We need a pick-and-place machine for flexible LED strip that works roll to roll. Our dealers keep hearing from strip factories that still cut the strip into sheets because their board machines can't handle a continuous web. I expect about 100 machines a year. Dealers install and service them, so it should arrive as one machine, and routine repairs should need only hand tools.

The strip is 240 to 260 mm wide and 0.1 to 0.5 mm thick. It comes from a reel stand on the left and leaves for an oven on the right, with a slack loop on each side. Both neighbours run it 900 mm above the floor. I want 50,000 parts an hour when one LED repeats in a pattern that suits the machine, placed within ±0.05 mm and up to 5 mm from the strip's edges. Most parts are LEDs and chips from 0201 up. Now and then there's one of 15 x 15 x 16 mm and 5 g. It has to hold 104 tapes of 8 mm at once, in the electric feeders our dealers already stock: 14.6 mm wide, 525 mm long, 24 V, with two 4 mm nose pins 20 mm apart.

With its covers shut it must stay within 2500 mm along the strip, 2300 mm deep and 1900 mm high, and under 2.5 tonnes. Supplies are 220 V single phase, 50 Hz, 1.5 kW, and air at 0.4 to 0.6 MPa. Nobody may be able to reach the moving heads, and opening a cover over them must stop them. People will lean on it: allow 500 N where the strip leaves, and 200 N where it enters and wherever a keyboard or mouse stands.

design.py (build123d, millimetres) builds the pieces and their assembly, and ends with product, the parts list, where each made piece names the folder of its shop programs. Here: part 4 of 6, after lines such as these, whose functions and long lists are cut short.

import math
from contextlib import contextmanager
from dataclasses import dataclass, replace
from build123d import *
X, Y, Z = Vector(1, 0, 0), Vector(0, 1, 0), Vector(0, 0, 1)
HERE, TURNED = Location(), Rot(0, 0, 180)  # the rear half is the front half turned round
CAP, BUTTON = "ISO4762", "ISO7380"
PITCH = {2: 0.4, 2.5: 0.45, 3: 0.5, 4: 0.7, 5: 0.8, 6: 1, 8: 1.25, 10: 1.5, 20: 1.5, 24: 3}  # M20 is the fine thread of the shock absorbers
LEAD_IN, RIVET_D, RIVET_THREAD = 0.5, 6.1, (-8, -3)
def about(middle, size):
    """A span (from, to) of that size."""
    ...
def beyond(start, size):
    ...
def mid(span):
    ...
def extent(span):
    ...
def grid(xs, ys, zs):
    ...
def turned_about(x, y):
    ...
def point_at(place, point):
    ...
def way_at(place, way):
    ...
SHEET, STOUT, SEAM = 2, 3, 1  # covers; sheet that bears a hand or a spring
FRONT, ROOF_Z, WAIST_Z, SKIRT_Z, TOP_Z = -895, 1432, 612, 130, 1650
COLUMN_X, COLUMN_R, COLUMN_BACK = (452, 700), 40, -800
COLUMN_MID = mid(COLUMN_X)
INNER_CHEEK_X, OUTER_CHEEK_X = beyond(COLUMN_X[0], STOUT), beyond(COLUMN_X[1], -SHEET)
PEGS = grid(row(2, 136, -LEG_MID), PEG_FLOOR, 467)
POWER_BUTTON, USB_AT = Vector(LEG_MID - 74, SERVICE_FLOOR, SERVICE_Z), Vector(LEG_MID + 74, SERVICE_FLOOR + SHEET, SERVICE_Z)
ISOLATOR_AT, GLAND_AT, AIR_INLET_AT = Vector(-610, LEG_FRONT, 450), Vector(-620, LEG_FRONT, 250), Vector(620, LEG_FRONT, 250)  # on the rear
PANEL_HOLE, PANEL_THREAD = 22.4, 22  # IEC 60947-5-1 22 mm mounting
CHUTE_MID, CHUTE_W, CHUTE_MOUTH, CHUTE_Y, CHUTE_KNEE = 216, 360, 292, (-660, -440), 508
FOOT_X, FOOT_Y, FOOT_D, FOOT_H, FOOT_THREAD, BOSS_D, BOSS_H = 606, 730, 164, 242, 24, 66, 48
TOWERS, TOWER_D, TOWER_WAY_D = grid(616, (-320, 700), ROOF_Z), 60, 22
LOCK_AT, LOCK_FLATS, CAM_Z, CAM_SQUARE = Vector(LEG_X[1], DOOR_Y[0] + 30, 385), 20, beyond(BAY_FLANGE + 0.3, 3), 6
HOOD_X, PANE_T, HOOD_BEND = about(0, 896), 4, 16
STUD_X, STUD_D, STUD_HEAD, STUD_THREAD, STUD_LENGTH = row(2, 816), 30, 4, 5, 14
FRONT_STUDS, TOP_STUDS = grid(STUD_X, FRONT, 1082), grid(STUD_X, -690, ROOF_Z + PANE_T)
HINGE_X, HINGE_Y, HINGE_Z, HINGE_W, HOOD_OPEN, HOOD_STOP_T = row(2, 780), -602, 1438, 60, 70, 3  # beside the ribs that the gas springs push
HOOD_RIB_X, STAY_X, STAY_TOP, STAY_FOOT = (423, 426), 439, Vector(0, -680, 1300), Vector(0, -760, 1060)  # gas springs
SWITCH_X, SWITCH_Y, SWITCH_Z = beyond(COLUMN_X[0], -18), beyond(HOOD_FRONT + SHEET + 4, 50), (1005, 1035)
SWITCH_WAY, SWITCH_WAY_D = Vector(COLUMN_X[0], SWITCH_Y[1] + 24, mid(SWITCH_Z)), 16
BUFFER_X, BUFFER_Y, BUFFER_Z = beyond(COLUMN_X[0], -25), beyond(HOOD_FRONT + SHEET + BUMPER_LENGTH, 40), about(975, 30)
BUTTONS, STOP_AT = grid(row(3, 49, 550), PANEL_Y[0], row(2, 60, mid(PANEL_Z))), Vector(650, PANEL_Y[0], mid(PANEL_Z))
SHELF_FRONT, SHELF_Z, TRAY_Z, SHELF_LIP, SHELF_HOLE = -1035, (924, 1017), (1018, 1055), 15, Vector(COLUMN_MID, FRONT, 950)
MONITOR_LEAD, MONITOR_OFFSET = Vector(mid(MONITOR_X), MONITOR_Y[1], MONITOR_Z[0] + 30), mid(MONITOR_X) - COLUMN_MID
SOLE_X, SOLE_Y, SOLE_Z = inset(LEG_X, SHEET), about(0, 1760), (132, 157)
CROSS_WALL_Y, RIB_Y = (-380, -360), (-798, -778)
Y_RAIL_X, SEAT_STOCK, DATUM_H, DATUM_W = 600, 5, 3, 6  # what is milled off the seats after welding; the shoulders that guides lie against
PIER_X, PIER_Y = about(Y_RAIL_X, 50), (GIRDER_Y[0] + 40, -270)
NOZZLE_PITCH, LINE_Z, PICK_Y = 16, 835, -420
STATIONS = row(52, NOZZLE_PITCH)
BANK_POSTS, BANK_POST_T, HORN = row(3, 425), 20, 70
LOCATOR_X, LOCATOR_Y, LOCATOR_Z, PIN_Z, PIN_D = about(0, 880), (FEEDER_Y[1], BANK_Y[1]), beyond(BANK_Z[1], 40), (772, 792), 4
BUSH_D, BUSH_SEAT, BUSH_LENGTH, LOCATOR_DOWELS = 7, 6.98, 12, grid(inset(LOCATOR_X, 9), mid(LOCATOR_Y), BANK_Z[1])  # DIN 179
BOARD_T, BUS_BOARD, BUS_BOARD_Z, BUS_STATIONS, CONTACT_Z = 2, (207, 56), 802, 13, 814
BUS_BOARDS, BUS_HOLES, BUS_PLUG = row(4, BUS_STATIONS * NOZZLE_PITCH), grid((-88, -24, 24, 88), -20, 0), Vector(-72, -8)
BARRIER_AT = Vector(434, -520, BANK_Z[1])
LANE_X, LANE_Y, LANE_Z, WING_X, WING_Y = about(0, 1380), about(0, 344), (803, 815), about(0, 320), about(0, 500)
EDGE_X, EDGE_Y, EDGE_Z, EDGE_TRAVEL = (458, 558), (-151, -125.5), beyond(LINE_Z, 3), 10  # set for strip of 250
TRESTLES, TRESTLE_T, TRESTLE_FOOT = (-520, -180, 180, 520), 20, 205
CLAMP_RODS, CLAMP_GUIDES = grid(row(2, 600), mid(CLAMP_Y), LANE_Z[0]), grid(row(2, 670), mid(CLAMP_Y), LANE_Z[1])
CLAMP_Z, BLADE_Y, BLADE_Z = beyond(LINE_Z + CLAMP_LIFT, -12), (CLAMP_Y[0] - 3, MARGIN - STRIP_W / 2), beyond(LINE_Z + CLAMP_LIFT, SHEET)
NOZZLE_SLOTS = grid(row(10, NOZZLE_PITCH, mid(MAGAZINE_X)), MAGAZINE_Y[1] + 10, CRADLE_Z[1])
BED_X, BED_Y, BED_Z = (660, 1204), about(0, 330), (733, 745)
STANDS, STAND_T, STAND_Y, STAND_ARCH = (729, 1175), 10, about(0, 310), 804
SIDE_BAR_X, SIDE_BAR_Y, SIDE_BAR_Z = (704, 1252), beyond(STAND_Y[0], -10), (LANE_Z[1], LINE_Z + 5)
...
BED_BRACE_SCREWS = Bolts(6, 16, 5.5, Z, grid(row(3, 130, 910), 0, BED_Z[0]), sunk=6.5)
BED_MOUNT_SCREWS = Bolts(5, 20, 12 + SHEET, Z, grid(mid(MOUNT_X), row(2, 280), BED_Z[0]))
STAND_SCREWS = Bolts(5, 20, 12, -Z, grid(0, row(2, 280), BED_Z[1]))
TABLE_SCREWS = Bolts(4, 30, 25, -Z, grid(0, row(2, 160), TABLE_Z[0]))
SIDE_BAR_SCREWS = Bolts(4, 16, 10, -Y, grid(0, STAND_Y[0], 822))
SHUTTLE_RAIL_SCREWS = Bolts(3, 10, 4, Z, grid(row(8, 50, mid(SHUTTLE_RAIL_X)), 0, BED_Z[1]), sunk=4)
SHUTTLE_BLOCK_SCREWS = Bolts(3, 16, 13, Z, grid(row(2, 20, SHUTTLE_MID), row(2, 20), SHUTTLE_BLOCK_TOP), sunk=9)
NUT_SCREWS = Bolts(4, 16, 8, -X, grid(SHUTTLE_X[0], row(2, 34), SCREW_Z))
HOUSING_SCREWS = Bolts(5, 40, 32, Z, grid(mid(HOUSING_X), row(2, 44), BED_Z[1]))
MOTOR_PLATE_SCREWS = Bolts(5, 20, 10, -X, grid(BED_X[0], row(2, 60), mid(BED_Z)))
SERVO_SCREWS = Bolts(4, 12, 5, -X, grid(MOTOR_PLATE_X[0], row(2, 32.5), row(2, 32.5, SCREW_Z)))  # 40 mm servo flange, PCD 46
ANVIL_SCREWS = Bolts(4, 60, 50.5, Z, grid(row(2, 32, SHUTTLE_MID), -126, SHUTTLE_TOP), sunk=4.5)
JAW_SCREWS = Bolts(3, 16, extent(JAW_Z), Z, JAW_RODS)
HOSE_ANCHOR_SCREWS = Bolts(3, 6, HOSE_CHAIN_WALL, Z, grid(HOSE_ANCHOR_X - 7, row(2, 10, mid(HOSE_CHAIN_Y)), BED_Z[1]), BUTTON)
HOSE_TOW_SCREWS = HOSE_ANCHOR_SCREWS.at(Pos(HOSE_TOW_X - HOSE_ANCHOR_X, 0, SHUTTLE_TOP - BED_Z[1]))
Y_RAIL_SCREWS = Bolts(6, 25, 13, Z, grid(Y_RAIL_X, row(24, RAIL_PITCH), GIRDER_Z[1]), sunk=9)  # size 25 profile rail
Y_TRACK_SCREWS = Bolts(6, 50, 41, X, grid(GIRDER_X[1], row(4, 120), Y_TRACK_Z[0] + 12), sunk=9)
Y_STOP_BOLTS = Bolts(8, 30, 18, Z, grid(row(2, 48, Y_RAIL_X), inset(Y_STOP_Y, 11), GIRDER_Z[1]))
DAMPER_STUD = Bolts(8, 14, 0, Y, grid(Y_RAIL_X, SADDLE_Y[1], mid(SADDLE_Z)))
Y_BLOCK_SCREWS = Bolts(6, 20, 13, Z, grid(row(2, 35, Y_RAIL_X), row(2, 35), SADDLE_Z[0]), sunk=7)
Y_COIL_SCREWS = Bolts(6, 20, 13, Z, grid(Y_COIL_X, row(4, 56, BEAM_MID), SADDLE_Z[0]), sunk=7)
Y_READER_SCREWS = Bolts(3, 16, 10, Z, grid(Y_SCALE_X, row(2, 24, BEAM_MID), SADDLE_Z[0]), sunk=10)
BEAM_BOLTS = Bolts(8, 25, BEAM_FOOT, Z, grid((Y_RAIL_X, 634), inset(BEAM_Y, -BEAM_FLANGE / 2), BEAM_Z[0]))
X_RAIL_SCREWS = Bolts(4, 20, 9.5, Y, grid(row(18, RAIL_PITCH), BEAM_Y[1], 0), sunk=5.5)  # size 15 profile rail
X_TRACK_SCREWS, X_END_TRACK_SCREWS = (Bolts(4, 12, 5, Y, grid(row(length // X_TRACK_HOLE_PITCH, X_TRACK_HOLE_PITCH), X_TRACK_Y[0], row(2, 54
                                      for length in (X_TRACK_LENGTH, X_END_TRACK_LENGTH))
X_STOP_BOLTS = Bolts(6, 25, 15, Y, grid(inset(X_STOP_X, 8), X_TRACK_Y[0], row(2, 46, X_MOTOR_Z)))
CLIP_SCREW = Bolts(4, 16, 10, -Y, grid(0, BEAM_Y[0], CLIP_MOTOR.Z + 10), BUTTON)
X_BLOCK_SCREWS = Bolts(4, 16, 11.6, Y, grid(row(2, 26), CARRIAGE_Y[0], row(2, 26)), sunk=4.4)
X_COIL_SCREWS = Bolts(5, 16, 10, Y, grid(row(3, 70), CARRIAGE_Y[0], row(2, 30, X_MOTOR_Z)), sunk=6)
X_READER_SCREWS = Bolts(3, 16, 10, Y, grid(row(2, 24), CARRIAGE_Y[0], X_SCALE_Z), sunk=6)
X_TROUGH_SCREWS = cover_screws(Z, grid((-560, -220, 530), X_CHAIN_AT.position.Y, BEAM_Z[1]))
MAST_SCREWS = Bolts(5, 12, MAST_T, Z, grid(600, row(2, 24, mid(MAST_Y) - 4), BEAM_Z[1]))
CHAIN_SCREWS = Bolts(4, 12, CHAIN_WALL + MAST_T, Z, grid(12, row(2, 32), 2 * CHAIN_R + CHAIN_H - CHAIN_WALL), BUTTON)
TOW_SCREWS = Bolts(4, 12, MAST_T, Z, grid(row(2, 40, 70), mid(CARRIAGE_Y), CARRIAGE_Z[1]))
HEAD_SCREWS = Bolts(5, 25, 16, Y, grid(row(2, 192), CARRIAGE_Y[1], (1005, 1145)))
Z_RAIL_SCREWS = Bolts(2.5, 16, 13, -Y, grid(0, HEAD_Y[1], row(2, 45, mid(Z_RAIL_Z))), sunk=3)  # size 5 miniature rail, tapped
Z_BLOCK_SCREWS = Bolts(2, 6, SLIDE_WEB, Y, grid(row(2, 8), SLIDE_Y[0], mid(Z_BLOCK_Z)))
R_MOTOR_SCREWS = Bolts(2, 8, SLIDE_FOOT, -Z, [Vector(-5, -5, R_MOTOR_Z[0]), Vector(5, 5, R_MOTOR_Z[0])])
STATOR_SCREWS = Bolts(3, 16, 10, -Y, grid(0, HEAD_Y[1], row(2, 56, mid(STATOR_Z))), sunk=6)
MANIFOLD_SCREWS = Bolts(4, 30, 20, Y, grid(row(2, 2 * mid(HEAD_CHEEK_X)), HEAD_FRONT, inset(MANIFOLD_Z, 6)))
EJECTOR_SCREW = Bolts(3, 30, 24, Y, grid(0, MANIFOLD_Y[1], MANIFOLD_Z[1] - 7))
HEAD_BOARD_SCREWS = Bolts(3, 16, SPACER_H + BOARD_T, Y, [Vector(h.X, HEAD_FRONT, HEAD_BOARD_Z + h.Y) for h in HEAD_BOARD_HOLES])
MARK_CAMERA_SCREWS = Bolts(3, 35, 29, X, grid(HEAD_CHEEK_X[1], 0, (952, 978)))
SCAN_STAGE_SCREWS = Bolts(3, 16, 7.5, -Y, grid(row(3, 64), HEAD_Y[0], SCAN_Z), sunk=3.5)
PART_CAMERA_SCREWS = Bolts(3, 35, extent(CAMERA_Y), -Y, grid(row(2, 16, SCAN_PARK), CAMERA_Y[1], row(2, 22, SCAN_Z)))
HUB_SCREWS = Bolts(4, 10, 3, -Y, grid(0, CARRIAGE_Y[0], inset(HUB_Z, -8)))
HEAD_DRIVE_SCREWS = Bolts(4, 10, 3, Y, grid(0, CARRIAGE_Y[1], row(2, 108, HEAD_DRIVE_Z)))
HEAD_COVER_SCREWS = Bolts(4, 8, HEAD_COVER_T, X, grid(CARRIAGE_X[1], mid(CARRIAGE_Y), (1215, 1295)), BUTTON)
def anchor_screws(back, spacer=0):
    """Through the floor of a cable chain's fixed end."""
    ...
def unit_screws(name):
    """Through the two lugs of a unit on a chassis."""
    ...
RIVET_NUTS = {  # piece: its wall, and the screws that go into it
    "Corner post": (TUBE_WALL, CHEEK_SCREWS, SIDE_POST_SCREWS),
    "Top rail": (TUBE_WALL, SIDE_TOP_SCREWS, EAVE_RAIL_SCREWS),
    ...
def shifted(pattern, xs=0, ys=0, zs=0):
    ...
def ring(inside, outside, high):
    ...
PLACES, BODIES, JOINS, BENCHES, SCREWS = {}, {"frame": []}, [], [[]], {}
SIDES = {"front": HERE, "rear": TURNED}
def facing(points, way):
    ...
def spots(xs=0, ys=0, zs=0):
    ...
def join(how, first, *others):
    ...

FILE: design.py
@dataclass(frozen=True)
class Site:
    """Where pieces go, and the body that carries them. Each call is one step of the order of assembly."""
    place: Location
    body: str = "frame"

    def at(self, place=HERE, body=None):
        return Site(self.place * place, body or self.body)

    def point(self, *point):
        return [round(v, 3) for v in point_at(self.place, Vector(*point))]

    def way(self, way):
        return [round(v, 4) for v in way_at(self.place, way)]

    def copy(self, piece, at=HERE):
        PLACES.setdefault(piece, []).append(self.place * at)
        name = f"{piece}-{len(PLACES[piece])}"
        BODIES.setdefault(self.body, []).append(name)
        return name

    def step(self, names, way, travel=60):
        """way: where they come from, or a list of straight moves from their place outward."""
        BENCHES[-1].append({"put": list(names), **({"path": [self.way(move) for move in way]} if isinstance(way, list) else {"from": self.way(way), "travel": travel})})
        return names

    def put_all(self, piece, places, way, travel=60, **joins):
        names = self.step([self.copy(piece, at) for at in places], way, travel)
        for how, others in joins.items():
            for name in names:
                join(how, name, *([others] if isinstance(others, str) else others))
        return names

    def put(self, piece, way, travel=60, at=HERE, **joins):
        return self.put_all(piece, [at], way, travel, **joins)[0]

    def screw(self, *patterns, then=()):
        """then: the further moves that lead out from a tight place."""
        b = patterns[0]
        clear = b.length + b.sunk + 2
        piece = f"{'Cap' if b.head == CAP else 'Button'} screw M{b.d}x{b.length}"
        SCREWS[piece] = f"{b.head} M{b.d}x{b.length}"
        return self.put_all(piece, facing([p + b.out * b.grip for pattern in patterns for p in pattern.points], b.out), [b.out * clear, *then] if then else b.out, clear)

    def fit(self, piece, bolts, places=(HERE,), travel=60):
        """Puts copies on from the side of their screws, and screws them down."""
        names = self.put_all(piece, places, way_at(places[0], bolts.out), travel)
        self.screw(*(bolts.at(at) for at in places))
        return names

    def rivet(self, host, hand=1):
        """Sets a copy's rivet nuts, once it is welded and coated."""
        patterns = [b.hand(hand) for b in RIVET_NUTS[host.rsplit("-", 1)[0]][1:]]
        for way in (X, -X, -Y, Z):
            if points := [p for b in patterns if b.out.dot(way) > 0.9 for p in b.points]:
                self.put_all("Rivet nut", facing(points, way), way, 12, crimp=host)  # upset in its hole

    def nuts(self, bolts, way=None):
        self.put_all(f"Lock nut M{bolts.d}", facing(bolts.points, -bolts.out), way or -bolts.out)

    def earth(self, stud):
        """A screw through a cover, with a lug and a nut on a masked patch inside."""
        self.screw(stud)
        self.put_all("Earth lug", facing(stud.points, stud.out), -stud.out)
        self.nuts(stud)

    def panel_fit(self, piece, points, ring="Panel nut"):
        self.put_all(piece, facing(points, Y), -Y)
        self.put_all(ring, facing([p + Y * SHEET for p in points], Y), Y, 45)

    def absorber(self, point, way):
        """Screwed in from behind until its body is flush with the stop's face, and locked."""
        self.put_all("Shock absorber", facing([point], way), -way)
        self.put_all("Absorber nut", facing([point - way * STOP_POST], -way), -way)

    def dowels(self, points, way, host):
        self.put_all("Dowel", facing([p - way * 12 for p in points], way), way, press=host)

    @contextmanager
    def bench(self, name, way, travel):
        """What is built aside, and then goes in as one."""
        BENCHES.append([])
        yield
        steps = BENCHES.pop()
        BENCHES[-1].append({"group": name, "steps": steps})
        self.step(["@" + name], way, travel)


MACHINE = Site(HERE)
HALVES = [Site(place) for place in SIDES.values()]
BAYS = dict(zip(("right", "left"), HALVES))


def corners(x):
    """For a piece drawn at the front right about x: its four sites, with 0 on the machine's right and 1 on its left."""
    return [(half.at(Pos(-2 * x * left, 0)), (k + left) % 2) for k, half in enumerate(HALVES) for left in (0, 1)]


def ends(y):
    """The same for a piece that keeps its outer face outward, drawn about y."""
    return [(half.at(Pos(0, -2 * y * far)), k) for k, half in enumerate(HALVES) for far in (0, 1)]


def build_base():
    """MAG fillet welds in a jig. The weldment is stress relieved at 600 C; then girders and pads are milled and tapped in one clamping."""
    with MACHINE.bench("base", Z, 100):
        soles = [MACHINE.put("Sole plate", Z)]
        walls = [MACHINE.put("Side wall", Z, weld=soles[0])]
        ties = [half.put(piece, -Y, weld=walls[0]) for piece in ("Cross wall", "Tie bar") for half in HALVES]
        walls.append(HALVES[1].put("Side wall", X, weld=ties))
        soles.append(HALVES[1].put("Sole plate", -Z, weld=walls[1]))
        ribs = [site.put("Leg rib", X, 300, weld=[soles[k], walls[k]]) for site, k in ends(mid(RIB_Y))]
        for half, sole in zip(HALVES, soles):
            half.put_all("Foot boss", facing(grid(FOOT_X, (-FOOT_Y, FOOT_Y), SOLE_Z[0]), -Z), -Z, weld=sole)
        deck = MACHINE.put("Deck", Z, weld=[*walls, *ties[:2], *ribs])
        MACHINE.put_all("Lane pad", spots(TRESTLES), Z, weld=deck)
        MACHINE.put("Table pad", Z, weld=deck)
        for half in HALVES:
            half.put_all("Bank pad", spots(BANK_POSTS), Z, weld=deck)
        piers = [site.put("Pier", Z, weld=deck) for site, k in ends(mid(PIER_Y))]
        for k, half in enumerate(HALVES):
            half.put("Girder", Z, weld=piers[2 * k:2 * k + 2])
        feet = spots((-FOOT_X, FOOT_X), (-FOOT_Y, FOOT_Y))
        for foot in feet:
            MACHINE.step([MACHINE.copy("Levelling foot", foot), MACHINE.copy("Foot pad", foot)], -Z, 170)
        MACHINE.put_all("Foot nut", [foot * Pos(0, 0, SOLE_Z[1]) for foot in feet], Z, 110)


def build_electrics():
    for k, (half, piece) in enumerate(zip(HALVES, ("Right chassis", "Left chassis"))):
        half.rivet(*half.fit(piece, CHASSIS_SCREWS, travel=300))
        for name, unit in UNITS.items():
            if unit[3 + k]:
                half.fit(name, unit_screws(name), spots(ys=unit[3 + k]), 260)
        half.put_all("Earth lug", facing(EARTH_SCREW.points, X), X)
        half.screw(EARTH_SCREW)


def build_lane():
    with MACHINE.bench("lane", -X, 1700):
        plate = MACHINE.put("Lane plate", Z)
        for half in HALVES:
            half.put_all("Guide bush", facing(CLAMP_GUIDES, -Z), -Z, press=plate)
            for piece, bolts in (("Vacuum plate", VACUUM_SCREWS), ("Strip rail", STRIP_RAIL_SCREWS), ("Nozzle station", MAGAZINE_SCREWS), ("Reject bin", BIN_SCREWS)):
                half.put(piece, Z)
                half.screw(bolts)
            half.put("Nozzle cradle", Z)
            half.put("Fork spacer", Z)
            half.fit("Nozzle fork", FORK_SCREWS)
        MACHINE.put_all("Trestle", spots(TRESTLES), -Z)
        MACHINE.screw(*shifted(LANE_SCREWS, TRESTLES))
        for side, half in zip(SIDES, HALVES):
            clamp = half.at(body=f"{side} clamp")
            for rod in map(Pos, CLAMP_RODS):
                half.step([half.copy("Clamp cylinder", rod), clamp.copy("Clamp piston", rod)], -Z)
                half.screw(CYLINDER_SCREWS.at(rod))
            with clamp.bench(f"{side} clamp bar", Z, 80):
                clamp.put("Clamp bar", Z)
                clamp.put_all("Guide pin", GUIDE_PINS, -Z)
                clamp.screw(*map(GUIDE_PIN_SCREW.at, GUIDE_PINS))  # run in lightly here, and tightened with the rods' screws
            clamp.screw(CLAMP_SCREWS)
            clamp.fit("Clamp blade", BLADE_SCREWS)
            half.fit("Edge guide", EDGE_SCREWS, [across(hand, EDGE_X) for hand in (1, -1)])
        MACHINE.fit("Blower", BLOWER_SCREWS)
        MACHINE.fit("Infeed ramp", RAMP_SCREWS)
        MACHINE.fit("Loop guide", GUIDE_SCREWS)
    MACHINE.screw(*shifted(TRESTLE_BOLTS, TRESTLES))
    for n, half in enumerate(HALVES, 1):
        half.put_all("Wide nozzle", [Pos(slot - Z * NOZZLE_NECK) for slot in NOZZLE_SLOTS[::2]], [Y * 18, Z * 60], rests=f"Nozzle cradle-{n}")


def build_shuttle():
    table, shuttle, screw = MACHINE, MACHINE.at(body="shuttle"), MACHINE.at(body="shuttle screw")
    bearings = (HERE, turned_about(mid(THREAD_X), 0))
    with table.bench("outfeed table", X, 300):
        table.put("Brace", X, weld=table.put("Brace plate", X))
        table.fit("Table bed", BED_BRACE_SCREWS)
        table.fit("Shuttle rail", SHUTTLE_RAIL_SCREWS, spots(ys=SHUTTLE_RAILS))
        shuttle.put_all("Shuttle block", spots(ys=SHUTTLE_RAILS), -X, 250)
        with table.bench("screw drive", Z, 60):
            table.step([screw.copy("Ball screw"), shuttle.copy("Ball nut")], Z)
            shuttle.put("Shuttle", X, 350)
            shuttle.screw(NUT_SCREWS)
            for k, end in enumerate(bearings):
                site, mouth = table.at(end), facing([(HOUSING_X[1], 0, SCREW_Z)], -X)[0]
                with site.bench(f"bearing unit {k + 1}", -X, 100):
                    housing = site.put("Bearing housing", Z)
                    outer, inner = site.step([site.copy("Bearing outer ring", mouth), screw.copy("Bearing inner ring", end * mouth)], X)
                    join("press", outer, housing)
                    join("press", inner, "Ball screw-1")
                    site.put_all("Shuttle buffer", facing([mouth.position], X), X, glue=housing)
        table.screw(*(HOUSING_SCREWS.at(end) for end in bearings))
        shuttle.screw(*shifted(SHUTTLE_BLOCK_SCREWS, ys=SHUTTLE_RAILS))
        coupling = screw.at(Plane((COUPLING_X[0], 0, SCREW_Z), Z, X).location)
        coupling.put("Coupling", -Z)
        table.fit("Motor plate", MOTOR_PLATE_SCREWS)
        table.step([table.copy("Shuttle servo"), screw.copy("Servo rotor")], -X)
        table.screw(SERVO_SCREWS)
        coupling.put_all("Set screw", facing(grid(BEARING_BORE / 2 + 3, 0, COUPLING_SCREWS), X), X)
        for side, end in zip(SIDES, (HERE, turned_about(SHUTTLE_MID, 0))):
            gripper, jaw = shuttle.at(end), shuttle.at(end, f"{side} jaw")
            gripper.step([gripper.copy("Gripper cylinder"), jaw.copy("Gripper piston")], Z)
            gripper.put_all("Throttle valve", facing([THROTTLE_AT], X), X)
            gripper.fit("Anvil", ANVIL_SCREWS)
            jaw.fit("Jaw", JAW_SCREWS)
        table.step([table.copy("Hose chain run"), shuttle.copy("Hose chain loop")], -X, 320)
        table.screw(HOSE_ANCHOR_SCREWS)
        shuttle.screw(HOSE_TOW_SCREWS)
        table.fit("Lane end guard", BED_MOUNT_SCREWS)
        with table.bench("table top", Z, 150):
            table.put("Table plate", Z)
            table.fit("Table stand", TABLE_SCREWS, spots(STANDS))
            for flip, across in ((HERE, HERE), (TURNED, Pos(0, -2 * mid(SIDE_BAR_Y)))):
                table.put("Table side", way_at(flip, -Y), at=across)
                table.screw(*shifted(SIDE_BAR_SCREWS.at(flip), STANDS))
        table.screw(*shifted(STAND_SCREWS, STANDS))
    table.screw(BRACE_BOLTS)


def build_bank(side, half):
    half.put_all("Bank post", spots(BANK_POSTS), Z)
    half.screw(*shifted(BANK_POST_BOLTS, BANK_POSTS))
    with half.bench(f"{side} feeder base", Z, 300):
        half.put("Bank stiffener", Z)
        base, = half.fit("Feeder base", STIFFENER_SCREWS)
        half.dowels(LOCATOR_DOWELS, Z, base)
        with half.bench(f"{side} locating bar", Z, 60):
            bar = half.put("Locating bar", Z)
            half.put_all("Feeder bush", facing(grid(STATIONS, LOCATOR_Y[0], PIN_Z), Y), -Y, 15, press=bar)
        half.screw(LOCATOR_SCREWS)
        half.put_all("Feeder board", [Plane((x, LOCATOR_Y[1], BUS_BOARD_Z), -X, Y).location for x in BUS_BOARDS], Y)
        half.screw(*shifted(BUS_SCREWS, BUS_BOARDS))
        half.fit("Light barrier", BARRIER_SCREWS, [Pos(BARRIER_AT), turned_about(0, BARRIER_AT.Y) * Pos(BARRIER_AT)])
    half.screw(*shifted(BANK_SCREWS, BANK_POSTS))


def gantry(side, body="beam"):
    return Site(SIDES[side] * Pos(0, PICK_Y), f"{side} {body}")


def build_y_axes():
    for k, half in enumerate(HALVES):
        half.fit("Y rail", Y_RAIL_SCREWS)
        half.fit("Y magnet track", Y_TRACK_SCREWS, spots(ys=Y_TRACKS))
        half.put("Y scale", Z, glue=f"Girder-{k + 1}")
    for side in SIDES:
        beam = gantry(side)
        for y in reversed(Y_BLOCKS):
            beam.put_all("Y block", spots((0, -2 * Y_RAIL_X), y), -Y, 400)
        for k, end in enumerate((HERE, OTHER_END)):
            saddle = beam.at(end)
            with saddle.bench(f"{side} saddle {k + 1}", Z, 150):
                saddle.put("Y coil", Z)
                plate, = saddle.fit("Saddle", Y_COIL_SCREWS)
                if end is HERE:
                    saddle.dowels(BEAM_DOWELS, Z, plate)
                saddle.put("Y read head", -Z)
                saddle.screw(Y_READER_SCREWS)
            saddle.screw(*shifted(Y_BLOCK_SCREWS, ys=Y_BLOCKS))
        beam.put_all("Beam damper", facing(DAMPER_STUD.points + DAMPER_STUD.hand(-1).points, Y), Y)
    for site, _ in corners(Y_RAIL_X):
        site.fit("Y stop", Y_STOP_BOLTS)
        site.absorber(Y_ABSORBER, Y)


def build_head(side):
    head, modules = gantry(side, "head"), spots(SPINDLES)
    slides = [head.at(at, f"{side} slide {k + 1}") for k, at in enumerate(modules)]
    spindles = [head.at(at, f"{side} spindle {k + 1}") for k, at in enumerate(modules)]

    def each(sites, piece, way, travel=40, at=HERE):
        return head.step([site.copy(piece, at) for site in sites], way, travel)

    body = head.put("Head body", Y)
    head.put("Stop pad", Y, glue=body)
    head.put_all("Z rail", modules, Y)
    head.screw(*shifted(Z_RAIL_SCREWS, SPINDLES))
    each(slides, "Z block", Z, 220)
    each(slides, "Z slide", Y)
    for slide, spindle in zip(slides, spindles):
        slide.screw(Z_BLOCK_SCREWS)
        head.step([slide.copy("R motor"), spindle.copy("R rotor")], [Z * 22, Y * 50])
        slide.screw(R_MOTOR_SCREWS)
        head.step([slide.at(body=head.body).copy("Z stator"), slide.copy("Z thrust rod")], Z, 180)
    head.screw(*shifted(STATOR_SCREWS, SPINDLES))
    head.put_all("Return spring", spots(SPINDLES, 0, STATOR_Z[1]), Z, 100)
    each(slides, "Spring cap", Z, at=Pos(0, 0, STATOR_Z[1] + SPRING_FITTED))
    holders = each(spindles, "Nozzle holder", -Z, at=Pos(0, 0, HOLDER_Z[0]))
    each(spindles, "Set screw", Y, at=facing([(0, HOLDER_D / 2, SET_SCREW_Z)], Y)[0])
    for nozzle, holder in zip(each(spindles, "Nozzle", -Z, at=Pos(0, 0, TIP_Z)), holders):
        join("magnet", nozzle, holder)
    head.fit("Manifold", MANIFOLD_SCREWS)
    for piece, x, way in (("Air fitting", MANIFOLD_X[1], X), ("Manifold plug", MANIFOLD_X[0], -X)):
        head.put_all(piece, facing([(x, mid(MANIFOLD_Y), mid(MANIFOLD_Z))], way), way)
    head.put_all("Port seal", facing([port - Y * (SEAL_DEPTH / 2) for port in PORTS], Y), Y)
    head.fit("Ejector", EJECTOR_SCREW, modules)
    head.put_all("Board spacer", facing(HEAD_BOARD_SCREWS.points, Y), Y)
    head.put("Head board", Y, at=Plane((0, HEAD_FRONT + SPACER_H, HEAD_BOARD_Z), -X, Y).location)
    head.screw(HEAD_BOARD_SCREWS)
    for end in (HERE, TURNED):
        head.at(end).fit("Mark camera", MARK_CAMERA_SCREWS)
    scanner = gantry(side, "scanner")
    head.step([head.copy("Scan stage"), scanner.copy("Scan slider")], -Y)
    head.screw(SCAN_STAGE_SCREWS)
    scanner.fit("Part camera", PART_CAMERA_SCREWS)

def build_gantry(side):
    beam, head = gantry(side), gantry(side, "head")
    with beam.bench(f"{side} gantry", Z, 400):
        girder = beam.put("Beam", Z)
        beam.fit("X rail", X_RAIL_SCREWS, spots(zs=X_RAILS))
        beam.fit("X magnet track", X_TRACK_SCREWS)
        beam.fit("X end track", X_END_TRACK_SCREWS, spots(X_END_TRACKS))
        beam.put("X scale", Y, glue=girder)
        for x in X_BLOCKS:
            head.put_all("X block", spots(x, 0, X_RAILS), X, 800)
        with head.bench(f"{side} carriage", Y, 80):
            head.put("X coil", Y)
            carriage, = head.fit("Carriage", X_COIL_SCREWS)
            head.put("X read head", -Y)
            head.screw(X_READER_SCREWS)
            head.dowels(DOWELS, Y, carriage)
        head.screw(*shifted(X_BLOCK_SCREWS, X_BLOCKS, 0, X_RAILS))
        for end in (beam, beam.at(Pos(0, 0, 2 * X_MOTOR_Z) * Rot(0, 180, 0))):
            end.fit("X stop", X_STOP_BOLTS)
            end.absorber(X_ABSORBER, -X)
        beam.fit("Cable clip", CLIP_SCREW, spots(CLIPS))
        head.fit("Camera hub", HUB_SCREWS)
        with head.bench(f"{side} placement head", Y, 150):
            build_head(side)
        head.screw(HEAD_SCREWS)
        head.fit("Head drive", HEAD_DRIVE_SCREWS, spots(HEAD_DRIVES))
        head.put("Head cover", Y, 120)
        head.screw(HEAD_COVER_SCREWS)
        head.screw(HEAD_COVER_SCREWS.hand(-1))
        beam.fit("X trough", X_TROUGH_SCREWS)
        beam.step([beam.copy("X chain run", X_CHAIN_AT), head.copy("X chain loop", X_CHAIN_AT)], Z, 150)
        beam.screw(anchor_screws(X_CHAIN_BACK, SHEET).at(X_CHAIN_AT))
        head.fit("Tow plate", TOW_SCREWS)
        head.screw(CHAIN_SCREWS.at(X_CHAIN_AT))
        head.nuts(CHAIN_SCREWS.at(X_CHAIN_AT), [Z * -30, Y * -200])
    beam.screw(BEAM_BOLTS, BEAM_BOLTS.hand(-1))


def build_frame():
    """MIG welded on a jig, then lowered over the gantries."""
    with MACHINE.bench("cover frame", Z, 800):
        rails = [MACHINE.put("Top rail", Z)]
        crosses = [half.put("Cross rail", Z, weld=rails[0]) for half in HALVES]
        rails.append(HALVES[1].put("Top rail", Z, weld=crosses))
        posts, hosts = [], [*zip(HALVES, rails), *zip(HALVES, crosses)]
        for site, k in ends(COLUMN_BACK):
            stub = site.put("Frame stub", Z, weld=rails[k])
            posts.append(site.put("Corner post", -Z, weld=rails[k]))
            hosts += [(site, stub), (site, posts[-1])]
            site.put("Post shoe", -Z, weld=posts[-1])
        for k, half in enumerate(HALVES):
            hosts += [(half, half.put("Purlin", Z, weld=crosses)), (half, half.put("Y trough", X, 100, weld=posts[2 * k:2 * k + 2]))]
        for site, host in hosts:
            site.rivet(host)
        for half in HALVES:
            half.put_all("Earth lug", facing(FRAME_EARTH.points, Z), [Z * 10, Y * -100])
            half.screw(FRAME_EARTH, then=[Y * -100])
    for half in HALVES:
        half.screw(SHOE_BOLTS, SHOE_BOLTS.hand(-1), then=[Y * -200])
    for side in SIDES:
        beam = gantry(side)
        fixed = beam.at(body="frame")
        beam.step([fixed.copy("Y chain run", Y_CHAIN_AT), beam.copy("Y chain loop", Y_CHAIN_AT)], [Z * 35, X * 100])
        fixed.screw(anchor_screws(Y_CHAIN_BACK).at(Y_CHAIN_AT), then=[Z * 30, X * 200])
        beam.put("Chain mast", [Z * 40, X * -60, Z * 300])
        beam.screw(MAST_SCREWS)
        beam.screw(CHAIN_SCREWS.at(Y_CHAIN_AT), then=[X * 200])
        beam.nuts(CHAIN_SCREWS.at(Y_CHAIN_AT), [Z * -30, X * 200])


def doors():
    """Each door of the two bays: its piece, its end of the bay, and the sites of the door and of its lock."""
    for side, half in BAYS.items():
        for n, (piece, end) in enumerate(DOORS.items(), 1):
            lock = Plane((LOCK_AT.X, end * LOCK_AT.Y, LOCK_AT.Z), Y * -end, -X).location
            yield piece, end, half.at(body=f"{side} door {n}"), half.at(lock, f"{side} lock {n}")


def build_lower_covers():
    front, rear = HALVES
    with front.bench("peg leg", -Y, 150):
        front.put("Peg pocket", Y, weld=front.put("Peg leg cover", Y))  # TIG tacks
        front.put_all("Peg", facing(PEGS, Y), -Y)
        front.put_all("Lock nut M5", facing([p + Y * SHEET for p in PEGS], Y), Y)
        front.earth(LEG_EARTH.hand(-1))
    with front.bench("service leg", -Y, 150):
        front.put("Service pocket", Y, weld=front.put("Service leg cover", Y))
        front.panel_fit("Push button", [POWER_BUTTON])
        for piece, bolts in (("Fan", FAN_SCREWS), ("USB socket", USB_SCREWS)):
            front.put(piece, Y)
            front.screw(bolts)
        front.nuts(FAN_SCREWS)
        front.earth(LEG_EARTH)
    with rear.bench("mains leg", -Y, 150):
        rear.put("Mains leg cover", Y)
        rear.panel_fit("Isolator", [ISOLATOR_AT])
        rear.screw(ISOLATOR_SCREWS)
        rear.nuts(ISOLATOR_SCREWS)
        rear.panel_fit("Cable gland", [GLAND_AT], "Gland nut")
        rear.earth(LEG_EARTH.hand(-1))
    with rear.bench("air leg", -Y, 150):
        rear.put("Air leg cover", Y)
        rear.panel_fit("Air inlet", [AIR_INLET_AT])
        rear.earth(LEG_EARTH)
    for half in HALVES:
        for hand in (1, -1):
            half.screw(LEG_INNER_SCREWS.hand(hand))
            half.screw(LEG_OUTER_SCREWS.hand(hand))
        half.fit("Apron", APRON_SCREWS, travel=100)


def build_bays():
    for piece, end, door, lock in doors():
        with door.bench(door.body + " unit", X, 100):
            door.rivet(door.put(piece, X))
            door.earth(DOOR_EARTH[end])
            housing = lock.at(body=door.body)
            lock.step([housing.copy("Door lock"), lock.copy("Lock spindle")], -Z)
            housing.put("Panel nut", Z, at=Pos(0, 0, SHEET))
            lock.fit("Lock cam", CAM_SCREW)
            for hinge in DOOR_HINGES[end]:
                door.step([door.at(body="frame").copy("Jamb leaf", hinge), door.copy("Door leaf", hinge)], X)
                door.screw(DOOR_SCREWS.at(hinge))
        door.at(body="frame").screw(*(JAMB_SCREWS.at(hinge) for hinge in DOOR_HINGES[end]))
    for side, half in BAYS.items():
        with half.bench(f"{side} bay panel", X, 100):
            half.rivet(half.put("Bay panel", X))
            half.earth(BAY_EARTH)
        half.screw(BAY_SOLE_SCREWS)
        half.screw(BAY_DECK_SCREWS, then=[X * 100])


def build_recesses():
    for half in HALVES:
        half.put_all("Tape chute", spots((-CHUTE_MID, CHUTE_MID)), [Z * -120, Y * -400])
        half.screw(*shifted(CHUTE_SCREWS, (-CHUTE_MID, CHUTE_MID)))
        half.put("Recess panel", -Y, 260)
        half.screw(RECESS_SCREWS)
        half.screw(RECESS_SCREWS.hand(-1))


def build_console(side, column, hand):
    with column.bench(f"{side} button panel", -Y, 80):
        column.put("Button panel", Y)
        column.panel_fit("Push button", BUTTONS)
        stop = Plane(STOP_AT, Z, Y).location
        column.step([column.copy("Stop switch", stop), column.copy("Stop mushroom", stop)], -Y)
        column.put("Panel nut", Y, at=stop * Pos(0, 0, SHEET))
    column.screw(PANEL_SCREWS)
    column.fit("Mouse shelf", SHELF_SCREWS)
    column.put_all("Shelf grommet", facing([SHELF_HOLE - Y * STOUT], Y), [Y * -20, X * 200])
    column.fit("Keyboard tray", TRAY_SCREWS)
    with column.bench(f"{side} monitor", -Y, 100):
        site = column.at(Pos((hand - 1) * MONITOR_OFFSET, 0))
        site.step([site.copy("Monitor"), site.copy("Screen")], -Y)
        site.fit("Monitor bracket", VESA_SCREWS)
    column.screw(BRACKET_SCREWS)


def across(hand, span):
    """Leaves a piece on the right, or carries it over to the left."""
    return Pos((hand - 1) * mid(span), 0)


def build_columns():
    for k, (side, half) in enumerate(zip(SIDES, HALVES)):
        for hand in (1, -1):
            column, has_console = half.at(across(hand, COLUMN_X)), hand == (1, -1)[k]
            with half.bench(f"{side} {'console' if has_console else 'plain'} column", -Y, 300):  # TIG welded and ground flush
                face = column.put("Console column" if has_console else "Plain column", Y)
                half.put("Outer cheek", Y, 120, across(hand, OUTER_CHEEK_X), weld=face)
                cheek = half.put("Inner cheek", Y, 120, across(hand, INNER_CHEEK_X), weld=face)
                if has_console:
                    console = column.put("Console", -Y, weld=face)
                    column.put("Console end", -X, weld=console)
                    column.put("Console end", X, at=Pos(extent(COLUMN_X) - SHEET, 0), weld=console)
                    column.rivet(face)
                    column.rivet(console)
                    column.put_all("Monitor grommet", facing([(COLUMN_MID, FRONT, MONITOR_LEAD.Z)], Y), -Y)
                half.rivet(cheek, hand)
                half.earth(COLUMN_EARTH.hand(hand))
                half.put_all("Switch grommet", facing([(hand * SWITCH_WAY.X, SWITCH_WAY.Y, SWITCH_WAY.Z)], X * hand), -X * hand)
                buffer = half.at(HERE if hand > 0 else Pos(0, 0, 2 * mid(BUFFER_Z)) * Rot(0, 180, 0))
                buffer.put("Buffer block", -X)
                buffer.screw(BUFFER_SCREWS, then=[Y * 300])
                buffer.put_all("Bumper", facing(HOOD_BUMPER.points, -Y), -Y)
                column.put("Column band", -Y, glue=face)  # acrylic bonding tape
            half.screw(CHEEK_SCREWS.hand(hand))
            column.screw(COLUMN_SCREWS)
            half.put("Hood switch", -X * hand, at=across(hand, SWITCH_X))
            half.screw(SWITCH_SCREWS.hand(hand))
            if has_console:
                build_console(side, column, hand)


def build_hood(side, half):
    hood = half.at(body=f"{side} hood")
    with half.bench(f"{side} hood unit", Z - Y, 400):
        frame = hood.put("Hood frame", Z)
        hood.put_all("Hood rib", [across(hand, HOOD_RIB_X) for hand in (1, -1)], [Z * -30, Y * 320], weld=frame)  # stitch welds
        hood.rivet(frame)
        hood.put("Hood pane", Z - Y)
        for studs, way in ((FRONT_STUDS, Y), (TOP_STUDS, -Z)):
            hood.put_all("Pane stud", facing(studs, way), -way)
            hood.put_all("Lock nut M5", facing([s + way * (PANE_T + SHEET) for s in studs], way), way)
        hood.put("Hood trim", -Y, glue=frame)  # acrylic bonding tape
        hood.put("Hood grip", -Y)
        hood.screw(GRIP_SCREWS)
        for at in spots(HINGE_X):
            half.step([half.copy("Fixed leaf", at), hood.copy("Hood leaf", at)], Z)
        hood.screw(*shifted(HINGE_HOOD_SCREWS, HINGE_X))
        for n, hand in enumerate((1, -1), 1):
            at = Plane(STAY_TOP + X * (hand * STAY_X), -X * hand, STAY_FOOT - STAY_TOP).location  # rod down, so that its seal stays oiled
            half.step([half.at(at, f"{side} stay tube {n}").copy("Stay tube"), half.at(at, f"{side} stay rod {n}").copy("Stay rod")], X * hand)
            hood.put_all("Stay pin", facing([STAY_TOP + X * (hand * HOOD_RIB_X[1])], X * hand), X * hand)
            hood.put_all("Lock nut M5", facing([STAY_TOP + X * (hand * HOOD_RIB_X[0])], -X * hand), -X * hand)
    half.screw(*shifted(HINGE_FRAME_SCREWS, HINGE_X))
    for hand in (1, -1):
        half.put_all("Stay pin", facing([STAY_FOOT + X * (hand * COLUMN_X[0])], -X * hand), [X * (-100 * hand), Z * 310, Y * 400, Z * 200])
        half.put_all("Lock nut M5", facing([STAY_FOOT + X * (hand * INNER_CHEEK_X[1])], X * hand), X * hand, 300)


def build_upper_covers():
    for half, piece in zip(HALVES, ("Right roof", "Left roof")):
        half.put(piece, Z)
        half.screw(*EAVE_END_SCREWS.both_ends(), EAVE_RAIL_SCREWS, EAVE_PURLIN_SCREWS)
        half.put("Side panel", [X * 3, Z * 60, X * 600])
        half.screw(*SIDE_POST_SCREWS.both_ends(), SIDE_TOP_SCREWS)
        half.screw(SIDE_DECK_SCREWS)
    MACHINE.rivet("Right roof-1")
    MACHINE.put("Middle roof", Z)
    MACHINE.screw(ROOF_SCREWS, ROOF_SCREWS.hand(-1))
    for half in HALVES:
        half.fit("Hood stop", HOOD_STOP_SCREWS)
    MACHINE.fit("Signal tower", TOWER_SCREWS, [Pos(t) for t in TOWERS])


def build_loop_sensors():
    with MACHINE.bench("infeed sensor arm", -X, 60):
        MACHINE.put("Sensor arm", -X, weld=MACHINE.put("Arm hanger", X))  # MAG fillet
    MACHINE.screw(HANGER_BOLTS)
    rod = MACHINE.put("Infeed rod", Z, at=Pos(INFEED_ROD_X, ROD_Y, INFEED_ROD_Z[0]))
    MACHINE.put("Loop sensor", Z, 230, INFEED_SENSOR, clamp=rod)
    rod = MACHINE.put("Outfeed rod", -Z, at=Pos(OUTFEED_ROD_X, ROD_Y, OUTFEED_ROD_Z[1]) * Rot(180, 0, 0))
    MACHINE.put("Loop sensor", -Z, 80, OUTFEED_SENSOR, clamp=rod)


def load_feeders():
    for k, half in enumerate(HALVES):
        feeders = [half.copy("Feeder", at) for at in spots(STATIONS)]
        half.step(feeders + [half.copy("Film door", at) for at in spots(STATIONS)], -Y, 560)
        for feeder in feeders:
            join("clamp", feeder, f"Feeder base-{k + 1}")


def build():
    """Every thread on the gantries, heads, clamps, shuttle and sensor rods takes medium threadlocker."""
    build_base()
    build_electrics()
    build_lane()
    for side, half in zip(SIDES, HALVES):
        build_bank(side, half)
    build_y_axes()
    for side in SIDES:
        build_gantry(side)
    build_frame()
    build_recesses()
    build_lower_covers()
    build_bays()
    build_shuttle()
    build_columns()
    for side, half in zip(SIDES, HALVES):
        build_hood(side, half)
    build_upper_covers()
    build_loop_sensors()
    load_feeders()


def copies(piece, part):
    return [Part(part.wrapped.Moved(place.wrapped)) for place in PLACES[piece]]


# ---------------------------------------------------------------- pieces
def thread(male, d, start, end, pitch=None):
    return {"male": male, "d": d, "pitch": pitch or PITCH[d], "from": list(start), "to": list(end)}


def female(*patterns, depth=None):
    return [thread(False, b.d, p, p - b.out * (depth or b.depth)) for b in patterns for p in b.points]


def made(material, finish, *names, **more):
    return {name: {"folder": name.lower().replace(" ", "_"), "material": material, "finish": finish, **more} for name in names}


def bought(what, finish, grams, material="steel", threads=()):
    return {"bought": what, "finish": finish, "material": material, "grams": grams, **({"threads": list(threads)} if threads else {})}

def pieces():
    steel, sheet, alloy = "mild steel S235", "steel DC01", "aluminium 6061-T6"
    white, grey, dark, black, blue = "#dfe0e2 paint", "#c0bfbb paint", "#4b4b4c paint", "#232325 paint", "#1f9be0 paint"
    barrel = [thread(True, PANEL_THREAD, (0, 0, 0), (0, 0, 14), 1)]
    rod_end = [thread(True, ROD_D, (0, 0, 0), (0, 0, ROD_THREAD))]
    foot, hinge, stay = "levelling foot 164, M24 stud, rubber pad, 30 kN", "butt hinge 60 x 75", "gas spring 6/15, 200 N, stroke 160, 404 between eyes"
    monitor, stop = "12 inch industrial monitor 24 V 15 W, VESA 75", "emergency stop switch 22 mm, 2 NC 24 V 3 A, with shroud"
    feeder = "electric tape feeder 8 mm, 24 V 0.4 A, two motors, lever clamp"
    z_motor = "tubular linear servo motor 15 mm, 48 V, 8 N, 24 N at 2.4 A, 1 um encoder"
    r_motor = "hollow-shaft servo motor 15 mm, 48 V, 0.01 N m, 0.03 N m at 0.9 A, with encoder, bearings and rotary union"
    clamp, gripper = "compact air cylinder 20 x 10", "twin-rod air cylinder, oval piston, stroke 17"
    ball_screw, servo = "ball screw 1210 with flanged nut, ends machined", "AC servo motor 40 mm, 220 V 100 W, 0.32 N m, 17-bit encoder"
    x_chain, y_chain = "energy chain 25 x 50 R50, 1020 long", "energy chain 25 x 50 R50, 1050 long"
    hose_chain, door_hinge = "micro energy chain 10 x 26 R17.5, 270 long", "butt hinge 40 x 46 with a stop at 110 degrees"
    lock, stage = "quarter-turn cabinet lock M22 with detent, hexagon key", "miniature linear motor stage 48 V, stroke 178, 10 N, 30 N at 2.5 A, with guide, encoder and end pads"
    absorber = f"hydraulic shock absorber, stroke {ABSORBER_STROKE}, 75 J"
    return {
        **made(steel, dark, "Sole plate", "Side wall", "Cross wall", "Leg rib", "Tie bar", "Deck", "Pier", "Girder", "Lane pad", "Bank pad", "Table pad"),
        **made(steel, dark, "Foot boss", threads=[thread(False, FOOT_THREAD, (0, 0, 0), (0, 0, BOSS_H))]),
        **made(steel, dark, "Post shoe", "Corner post", "Top rail", "Cross rail", "Purlin", "Frame stub", "Y trough"),
        **made(steel, black, "Brace", "Brace plate"),
        **made(steel, white, "Inner cheek", "Hood stop", "Keyboard tray", "Mouse shelf", "Arm hanger"),
        **made("structural steel S355", black, "Chain mast", "Monitor bracket"),
        **made(sheet, grey, "Peg leg cover", "Service leg cover", "Mains leg cover", "Air leg cover", "Bay panel", *DOORS, "Service pocket", "Peg pocket"),
        **made(sheet, white, "Plain column", "Outer cheek", "Side panel", "Left roof", "Right roof", "Middle roof"),
        **made(sheet, "#c6c6c8 paint", "Console column", "Console", "Console end"),
        **made(sheet, "#a5a19c paint", "Apron"),
        **made(sheet, dark, "Tape chute"),
        **made(sheet, "#c9c7c3 paint", "Hood rib"),
        **made(sheet, black, "Recess panel"),
        **made(sheet, "#c9c7c3 paint", "Hood frame", threads=[*(thread(False, STUD_THREAD, s + Y * PANE_T, s + Y * (PANE_T + SHEET)) for s in FRONT_STUDS),
                                                              *(thread(False, STUD_THREAD, s - Z * PANE_T, s - Z * (PANE_T + SHEET)) for s in TOP_STUDS)]),
        **made("galvanised steel DX51D", "zinc steel", "Right chassis", "Left chassis"),
        **made("stainless steel 304", "stainless steel", "Infeed ramp", "Lane end guard", "Reject bin", "Edge guide", "Clamp blade", "Nozzle cradle", "Fork spacer", "Nozzle fork"),
        **made("alloy steel 42CrMo4", "nickel", "Infeed rod", "Outfeed rod", threads=rod_end),
        **made("stainless steel 304", "stainless steel", "Return spring"),
        **made("stainless steel 303", "stainless steel", "Peg"),
        **made("stainless steel 430", "stainless steel", "Nozzle holder"),
        **made("aluminium 5052-H32", blue, "Column band", "Hood trim"),
        **made("aluminium 5052-H32", "aluminium", "X trough", "Head cover"),
        **made("aluminium 5052-H32", "#26282e paint", "Button panel"),
        **made("aluminium 6063-T6", "aluminium", "Beam", "Clamp bar", "Hood grip"),
        **made(alloy, "aluminium", "Pane stud", threads=[thread(True, STUD_THREAD, (0, 0, 2), (0, 0, STUD_LENGTH))]),
        **made(steel, white, "Sensor arm", threads=[thread(False, ROD_D, *grid(INFEED_ROD_X, ROD_Y, about(ARM_Z, ARM_SIZE)))]),
        **made(alloy, "aluminium", "Bank post", "Feeder base", "Bank stiffener", "Locating bar", "Trestle", "Lane plate", "Vacuum plate", "Strip rail", "Nozzle station"),
        **made(alloy, "aluminium", "Loop guide", "Table stand", "Table plate", "Bearing housing", "Motor plate", "Shuttle", "Anvil"),
        **made(alloy, "aluminium", "Buffer block", "Tow plate", "Y stop", "X stop", "Saddle", "Carriage", "Z slide", "Spring cap", "Manifold"),
        **made(alloy, "#1c1c1e anodised", "Table side", "Jaw", "Head body"),
        **made(alloy, "#1c1c1e anodised", "Table bed", threads=[thread(False, ROD_D, *grid(OUTFEED_ROD_X, ROD_Y, BED_Z))]),
        **made("acrylic", "#27272a plastic", "Hood pane"),
        **made("rubber NBR", "black rubber", "Stop pad", "Shuttle buffer"),
        **made("FR4", "green plastic", "Head board", "Feeder board"),
        **{name: {"bought": standard} for name, standard in SCREWS.items()},
        "Set screw": {"bought": "ISO4026 M3x3"},
        "Port seal": {"bought": "ORING 4.5x1", "material": "rubber NBR"},
        "Dowel": {"bought": "ISO2338 6x20"},
        "Guide pin": bought("shouldered guide pin 10 x 48, hardened and ground, collar 18 x 5, tapped M5", "steel", 35, threads=female(GUIDE_PIN_SCREW)),
        "Guide bush": bought("oiled sintered bush 10 x 16 x 30", "bronze", 25, "sintered bronze"),
        "Feeder bush": bought("hardened drill bush DIN 179 A 4 x 12", "steel", 2.4),
        "Absorber nut": bought("thin nut M20x1.5", "blackened steel", 9, threads=[thread(False, ABSORBER_D, (0, 0, 0), (0, 0, 6))]),
        "Cable clip": bought("screw-down clip for two cables", "black plastic", 3, "PA6"),
        "Jamb leaf": bought(door_hinge, "stainless steel", 45),
        "Door leaf": bought(door_hinge, "stainless steel", 32),
        "Door lock": bought(lock, "chrome", 45, "zinc", barrel),
        "Lock spindle": bought(lock, "chrome", 17, "zinc", female(CAM_SCREW, depth=10)),
        "Lock cam": bought("tongue 45 for a quarter-turn lock", "zinc steel", 21),
        "Lock nut M4": {"bought": "ISO10511 M4"},
        "Lock nut M5": {"bought": "ISO7040 M5"},
        "Rivet nut": bought("knurled thin-head rivet nut M4", "zinc steel", 1, threads=[thread(False, 4, *grid(0, 0, RIVET_THREAD))]),
        "Switch grommet": bought("grommet for a hole of 16", "black rubber", 1, "rubber EPDM"),
        "Shelf grommet": bought("grommet for a hole of 22", "black rubber", 2, "rubber EPDM"),
        "Monitor grommet": bought("grommet for a hole of 36", "black rubber", 2, "rubber EPDM"),
        "Foot nut": {"bought": "ISO4032 M24"},
        "Bearing inner ring": {"bought": "BEARING 608"},
        "Bearing outer ring": {"bought": "BEARING 608"},
        "Panel nut": bought("panel nut M22x1", "zinc steel", 5, threads=[thread(False, PANEL_THREAD, (0, 0, 0), (0, 0, 4), 1)]),
        "Stay pin": bought("shoulder screw ISO 7379 6 x 20, M5, 12.9", "blackened steel", 7, threads=[thread(True, 5, (0, 0, 0), (0, 0, -9.5))]),
        "Board spacer": bought("nylon spacer 3.2 x 6 x 6", "white plastic", 0.2, "PA6"),
        "Earth lug": bought("earth ring terminal M5", "brass", 2, "brass"),
        "Levelling foot": bought(foot, "chrome", 4200, threads=[thread(True, FOOT_THREAD, (0, 0, 70), (0, 0, FOOT_H))]),
        "Foot pad": bought(foot, "black rubber", 170, "rubber"),
        "Fixed leaf": bought(hinge, "stainless steel", 90),
        "Hood leaf": bought(hinge, "stainless steel", 75),
        "Stay tube": bought(stay, "black paint", 110),
        "Stay rod": bought(stay, "chrome", 65),
        "Hood switch": bought("inductive safety switch 24 V, two channels, senses steel at 1 to 8 mm", "red plastic", 45, "PA6"),
        "Signal tower": bought("three-colour LED signal tower 24 V 4 W", "#d5d8e0 plastic", 350, "PC"),
        "Monitor": bought(monitor, "#2a2a2c plastic", 1500, "ABS", female(VESA_SCREWS, depth=8)),
        "Screen": bought(monitor, "#14b4ec plastic", 220, "glass"),
        "Push button": bought("metal push button 22 mm, 24 V 2 A", "stainless steel", 35, threads=barrel),
        "Stop switch": bought(stop, "#e6dc28 plastic", 70, "PA6", barrel),
        "Stop mushroom": bought(stop, "#d8301c plastic", 20, "PA6"),
        "Isolator": bought("main isolator switch 2-pole 250 V 25 A, 22 mm mounting", "red plastic", 130, "PA6 V0", barrel),
        "Cable gland": bought("cable gland M22x1.5 for 12 mm cord", "black plastic", 15, "PA6", [thread(True, PANEL_THREAD, (0, 0, 0), (0, 0, 14), 1.5)]),
        "Gland nut": bought("gland nut M22x1.5", "black plastic", 2, "PA6", [thread(False, PANEL_THREAD, (0, 0, 0), (0, 0, 6), 1.5)]),
        "Air inlet": bought("bulkhead push-in union M22x1 for 12 mm tube", "nickel", 45, "brass", barrel),
        "Fan": bought("fan 80 x 25, 24 V 2 W", "black plastic", 85, "PBT-GF30"),
        "USB socket": bought("panel USB-A socket 5 V", "grey plastic", 12, "PVC", female(USB_SCREWS, depth=6)),
        "Servo drive": bought("servo drive 220 V, 4 A, 12 A peak, with quick stop, safe torque off, braking resistor and dynamic brake", "#3a3d42 plastic", 1300, "aluminium"),
        "Head supply": bought("power supply 220 V to 48 V 42 A", "aluminium", 2300, "aluminium"),
        "Control supply": bought("power supply 220 V to 24 V 10 A", "aluminium", 1000, "aluminium"),
        "Terminal block": bought("fused terminal and EtherCAT I/O block 250 V 41 A, with five RS-485 ports", "#8a8d90 plastic", 600, "PA6 V0"),
        "Computer": bought("industrial PC 220 V 150 W with motion and camera cards", "#2e3238 paint", 6500),
        "Safety relay": bought("two-channel safety relay 24 V, with instant contacts and contacts delayed by 0.3 s", "yellow plastic", 200, "PA6 V0"),
        "Contactor": bought("contactor 250 V 25 A, 24 V coil", "#8a8d90 plastic", 450, "PA6 V0"),
        "Mains filter": bought("mains filter 250 V 20 A", "zinc steel", 550),
        "Breaker": bought("circuit breaker 2-pole 250 V C20", "white plastic", 240, "PA6 V0"),
        "Valve island": bought("valve island, four 5/2 valves 24 V 1 W", "aluminium", 650, "aluminium"),
        "Dump valve": bought("safety exhaust valve 3/2 with soft start, normally vented, 24 V 2 W", "aluminium", 600, "aluminium"),
        "Earth bar": bought("earth terminal bar, 12 ways of 6 mm2", "brass", 180, "brass"),
        "Air unit": bought("air filter and regulator 1 MPa with gauge, pressure switch and automatic drain", "aluminium", 700, "aluminium"),
        "Blower": bought("brushless vacuum blower 48 V 150 W", "aluminium", 1600, "aluminium"),
        "Light barrier": bought("through-beam sensor 24 V for raised feeders", "black plastic", 35, "ABS"),
        "Loop sensor": bought("diffuse photoelectric sensor 24 V, range 400, with rod clamp", "black plastic", 25, "PA6"),
        "Feeder": bought(feeder, "#d9dadb paint", 1150, "aluminium"),
        "Film door": bought(feeder, "#1e1e20 plastic", 2, "ABS"),
        "Y rail": bought("profile rail size 25 x 1410", "steel", 4500),
        "Y block": bought("ball runner block size 25, preloaded, with wipers", "steel", 510, threads=female(Y_BLOCK_SCREWS, depth=8)),
        "X rail": bought("profile rail size 15 x 1090", "steel", 1580),
        "X block": bought("ball runner block size 15, preloaded, with wipers", "steel", 180, threads=female(X_BLOCK_SCREWS, depth=5)),
        "Z rail": bought("miniature profile rail size 5 x 73, tapped", "stainless steel", 9, threads=female(Z_RAIL_SCREWS, depth=4)),
        "Z block": bought("miniature ball runner block size 5", "stainless steel", 5, threads=female(Z_BLOCK_SCREWS, depth=Z_BLOCK_THREAD)),
        "Shuttle rail": bought("miniature profile rail size 12 x 400", "stainless steel", 260),
        "Shuttle block": bought("miniature ball runner block size 12", "stainless steel", 54, threads=female(SHUTTLE_BLOCK_SCREWS, depth=4)),
        "Y magnet track": bought("U-channel linear motor magnet track 480", "nickel", 16500),
        "Y coil": bought("ironless linear motor coil 220 V, 290 N at 3.9 A, 900 N at 12 A, with thermistor", "black plastic", 1500, "copper", female(Y_COIL_SCREWS, depth=10)),
        "X magnet track": bought("flat linear motor magnet track 288", "nickel", 1120),
        "X end track": bought("flat linear motor magnet track 384", "nickel", 1490),
        "X coil": bought("iron-core linear motor coil 220 V, 160 N, 520 N at 10 A, with thermistor", "black plastic", 1600, "copper", female(X_COIL_SCREWS, depth=8)),
        "Y scale": bought("self-adhesive absolute tape scale 1240", "gold", 25),
        "X scale": bought("self-adhesive absolute tape scale 940", "gold", 19),
        "Y read head": bought("optical encoder read head 5 V, 1 um, tall", "black plastic", 45, "aluminium", female(Y_READER_SCREWS, depth=8)),
        "X read head": bought("optical encoder read head 5 V, 1 um", "black plastic", 30, "aluminium", female(X_READER_SCREWS, depth=8)),
        "Bumper": bought("urethane buffer 20 x 20, M6 stud", "#d9a520 plastic", 12, "TPU", [thread(True, 6, (0, 0, 0), (0, 0, -HOOD_BUMPER.length))]),
        "Shock absorber": bought(f"{absorber}, M20x1.5", "blackened steel", 150, threads=[thread(True, ABSORBER_D, (0, 0, 0), (0, 0, -ABSORBER_BODY))]),
        "Beam damper": bought(f"{absorber}, 20 x 113, M8 stud", "blackened steel", 190, threads=[thread(True, 8, (0, 0, 0), (0, 0, -DAMPER_STUD.length))]),
        "X chain run": bought(x_chain, "black plastic", 340, "PA6-GF30"),
        "X chain loop": bought(x_chain, "black plastic", 180, "PA6-GF30"),
        "Y chain run": bought(y_chain, "black plastic", 280, "PA6-GF30"),
        "Y chain loop": bought(y_chain, "black plastic", 250, "PA6-GF30"),
        "Z stator": bought(z_motor, "#30343a paint", 120, "aluminium", female(STATOR_SCREWS, depth=8)),
        "Z thrust rod": bought(z_motor, "stainless steel", 33, threads=[thread(True, 3, (0, 0, z), (0, 0, z + run)) for z, run in ((SLIDE_Z[1], -5), (STATOR_Z[1] + SPRING_FITTED, 5))]),
        "R motor": bought(r_motor, "black paint", 36, threads=female(R_MOTOR_SCREWS, depth=5)),
        "R rotor": bought(r_motor, "stainless steel", 12),
        "Nozzle": bought("vacuum nozzle with 2 N ring magnet and ceramic tip, bore 1, sprung by 4.5 mm", "blackened steel", 3),
        "Wide nozzle": bought("vacuum nozzle with 2 N ring magnet and cup, bore 5, sprung by 4.5 mm", "blackened steel", 3.5),
        "Ejector": bought("vacuum ejector 15 mm with valve 24 V 1 W, blow-off and vacuum switch", "#e4e2da plastic", 55, "PBT-GF30"),
        "Air fitting": bought("push-in fitting M10 with seal, for 6 mm tube", "nickel", 14, "brass", [thread(True, 10, (0, 0, 0), (0, 0, -8))]),
        "Manifold plug": bought("sealing plug M10", "nickel", 8, "brass", [thread(True, 10, (0, 0, 0), (0, 0, -8))]),
        "Mark camera": bought("GigE mark camera 29 mm with lens and ring light, PoE 4 W", "black paint", 130, "aluminium"),
        "Part camera": bought("GigE line-scan part camera with prism arm and light, PoE 8 W", "#55585c paint", 280, "aluminium"),
        "Camera hub": bought("five-port GigE PoE hub 24 V 25 W", "#30343a paint", 160, "aluminium"),
        "Scan stage": bought(stage, "stainless steel", 380),
        "Scan slider": bought(stage, "black paint", 80, threads=female(PART_CAMERA_SCREWS, depth=7)),
        "Hose chain run": bought(hose_chain, "black plastic", 20, "PA6-GF30"),
        "Hose chain loop": bought(hose_chain, "black plastic", 13, "PA6-GF30"),
        "Head drive": bought("twelve-axis EtherCAT servo drive 48 V, 3 A peak an axis, safe torque off", "#30343a paint", 380, "aluminium"),
        "Clamp cylinder": bought(clamp, "aluminium", 95, "aluminium"),
        "Clamp piston": bought(clamp, "chrome", 45, threads=[thread(False, 5, *grid(0, 0, beyond(CLAMP_Z[0] - LANE_Z[0], -10)[::-1]))]),
        "Gripper cylinder": bought(gripper, "aluminium", 160, "aluminium", [thread(False, THROTTLE_THREAD, THROTTLE_AT, THROTTLE_AT - X * (THROTTLE_STUD + 1.5))]),
        "Gripper piston": bought(gripper, "blackened steel", 30, threads=female(JAW_SCREWS, depth=7)),
        "Throttle valve": bought("screw-in air throttle M5", "black plastic", 4, "PBT-GF30", [thread(True, THROTTLE_THREAD, (0, 0, 0), (0, 0, -THROTTLE_STUD))]),
        "Ball screw": bought(ball_screw, "steel", 370),
        "Ball nut": bought(ball_screw, "steel", 170),
        "Coupling": bought("bellows coupling 8 x 8", "aluminium", 20, "aluminium", [thread(False, 3, (10, 0, z), (4, 0, z)) for z in COUPLING_SCREWS]),
        "Shuttle servo": bought(servo, "black paint", 420, "aluminium"),
        "Servo rotor": bought(servo, "steel", 100),
    }
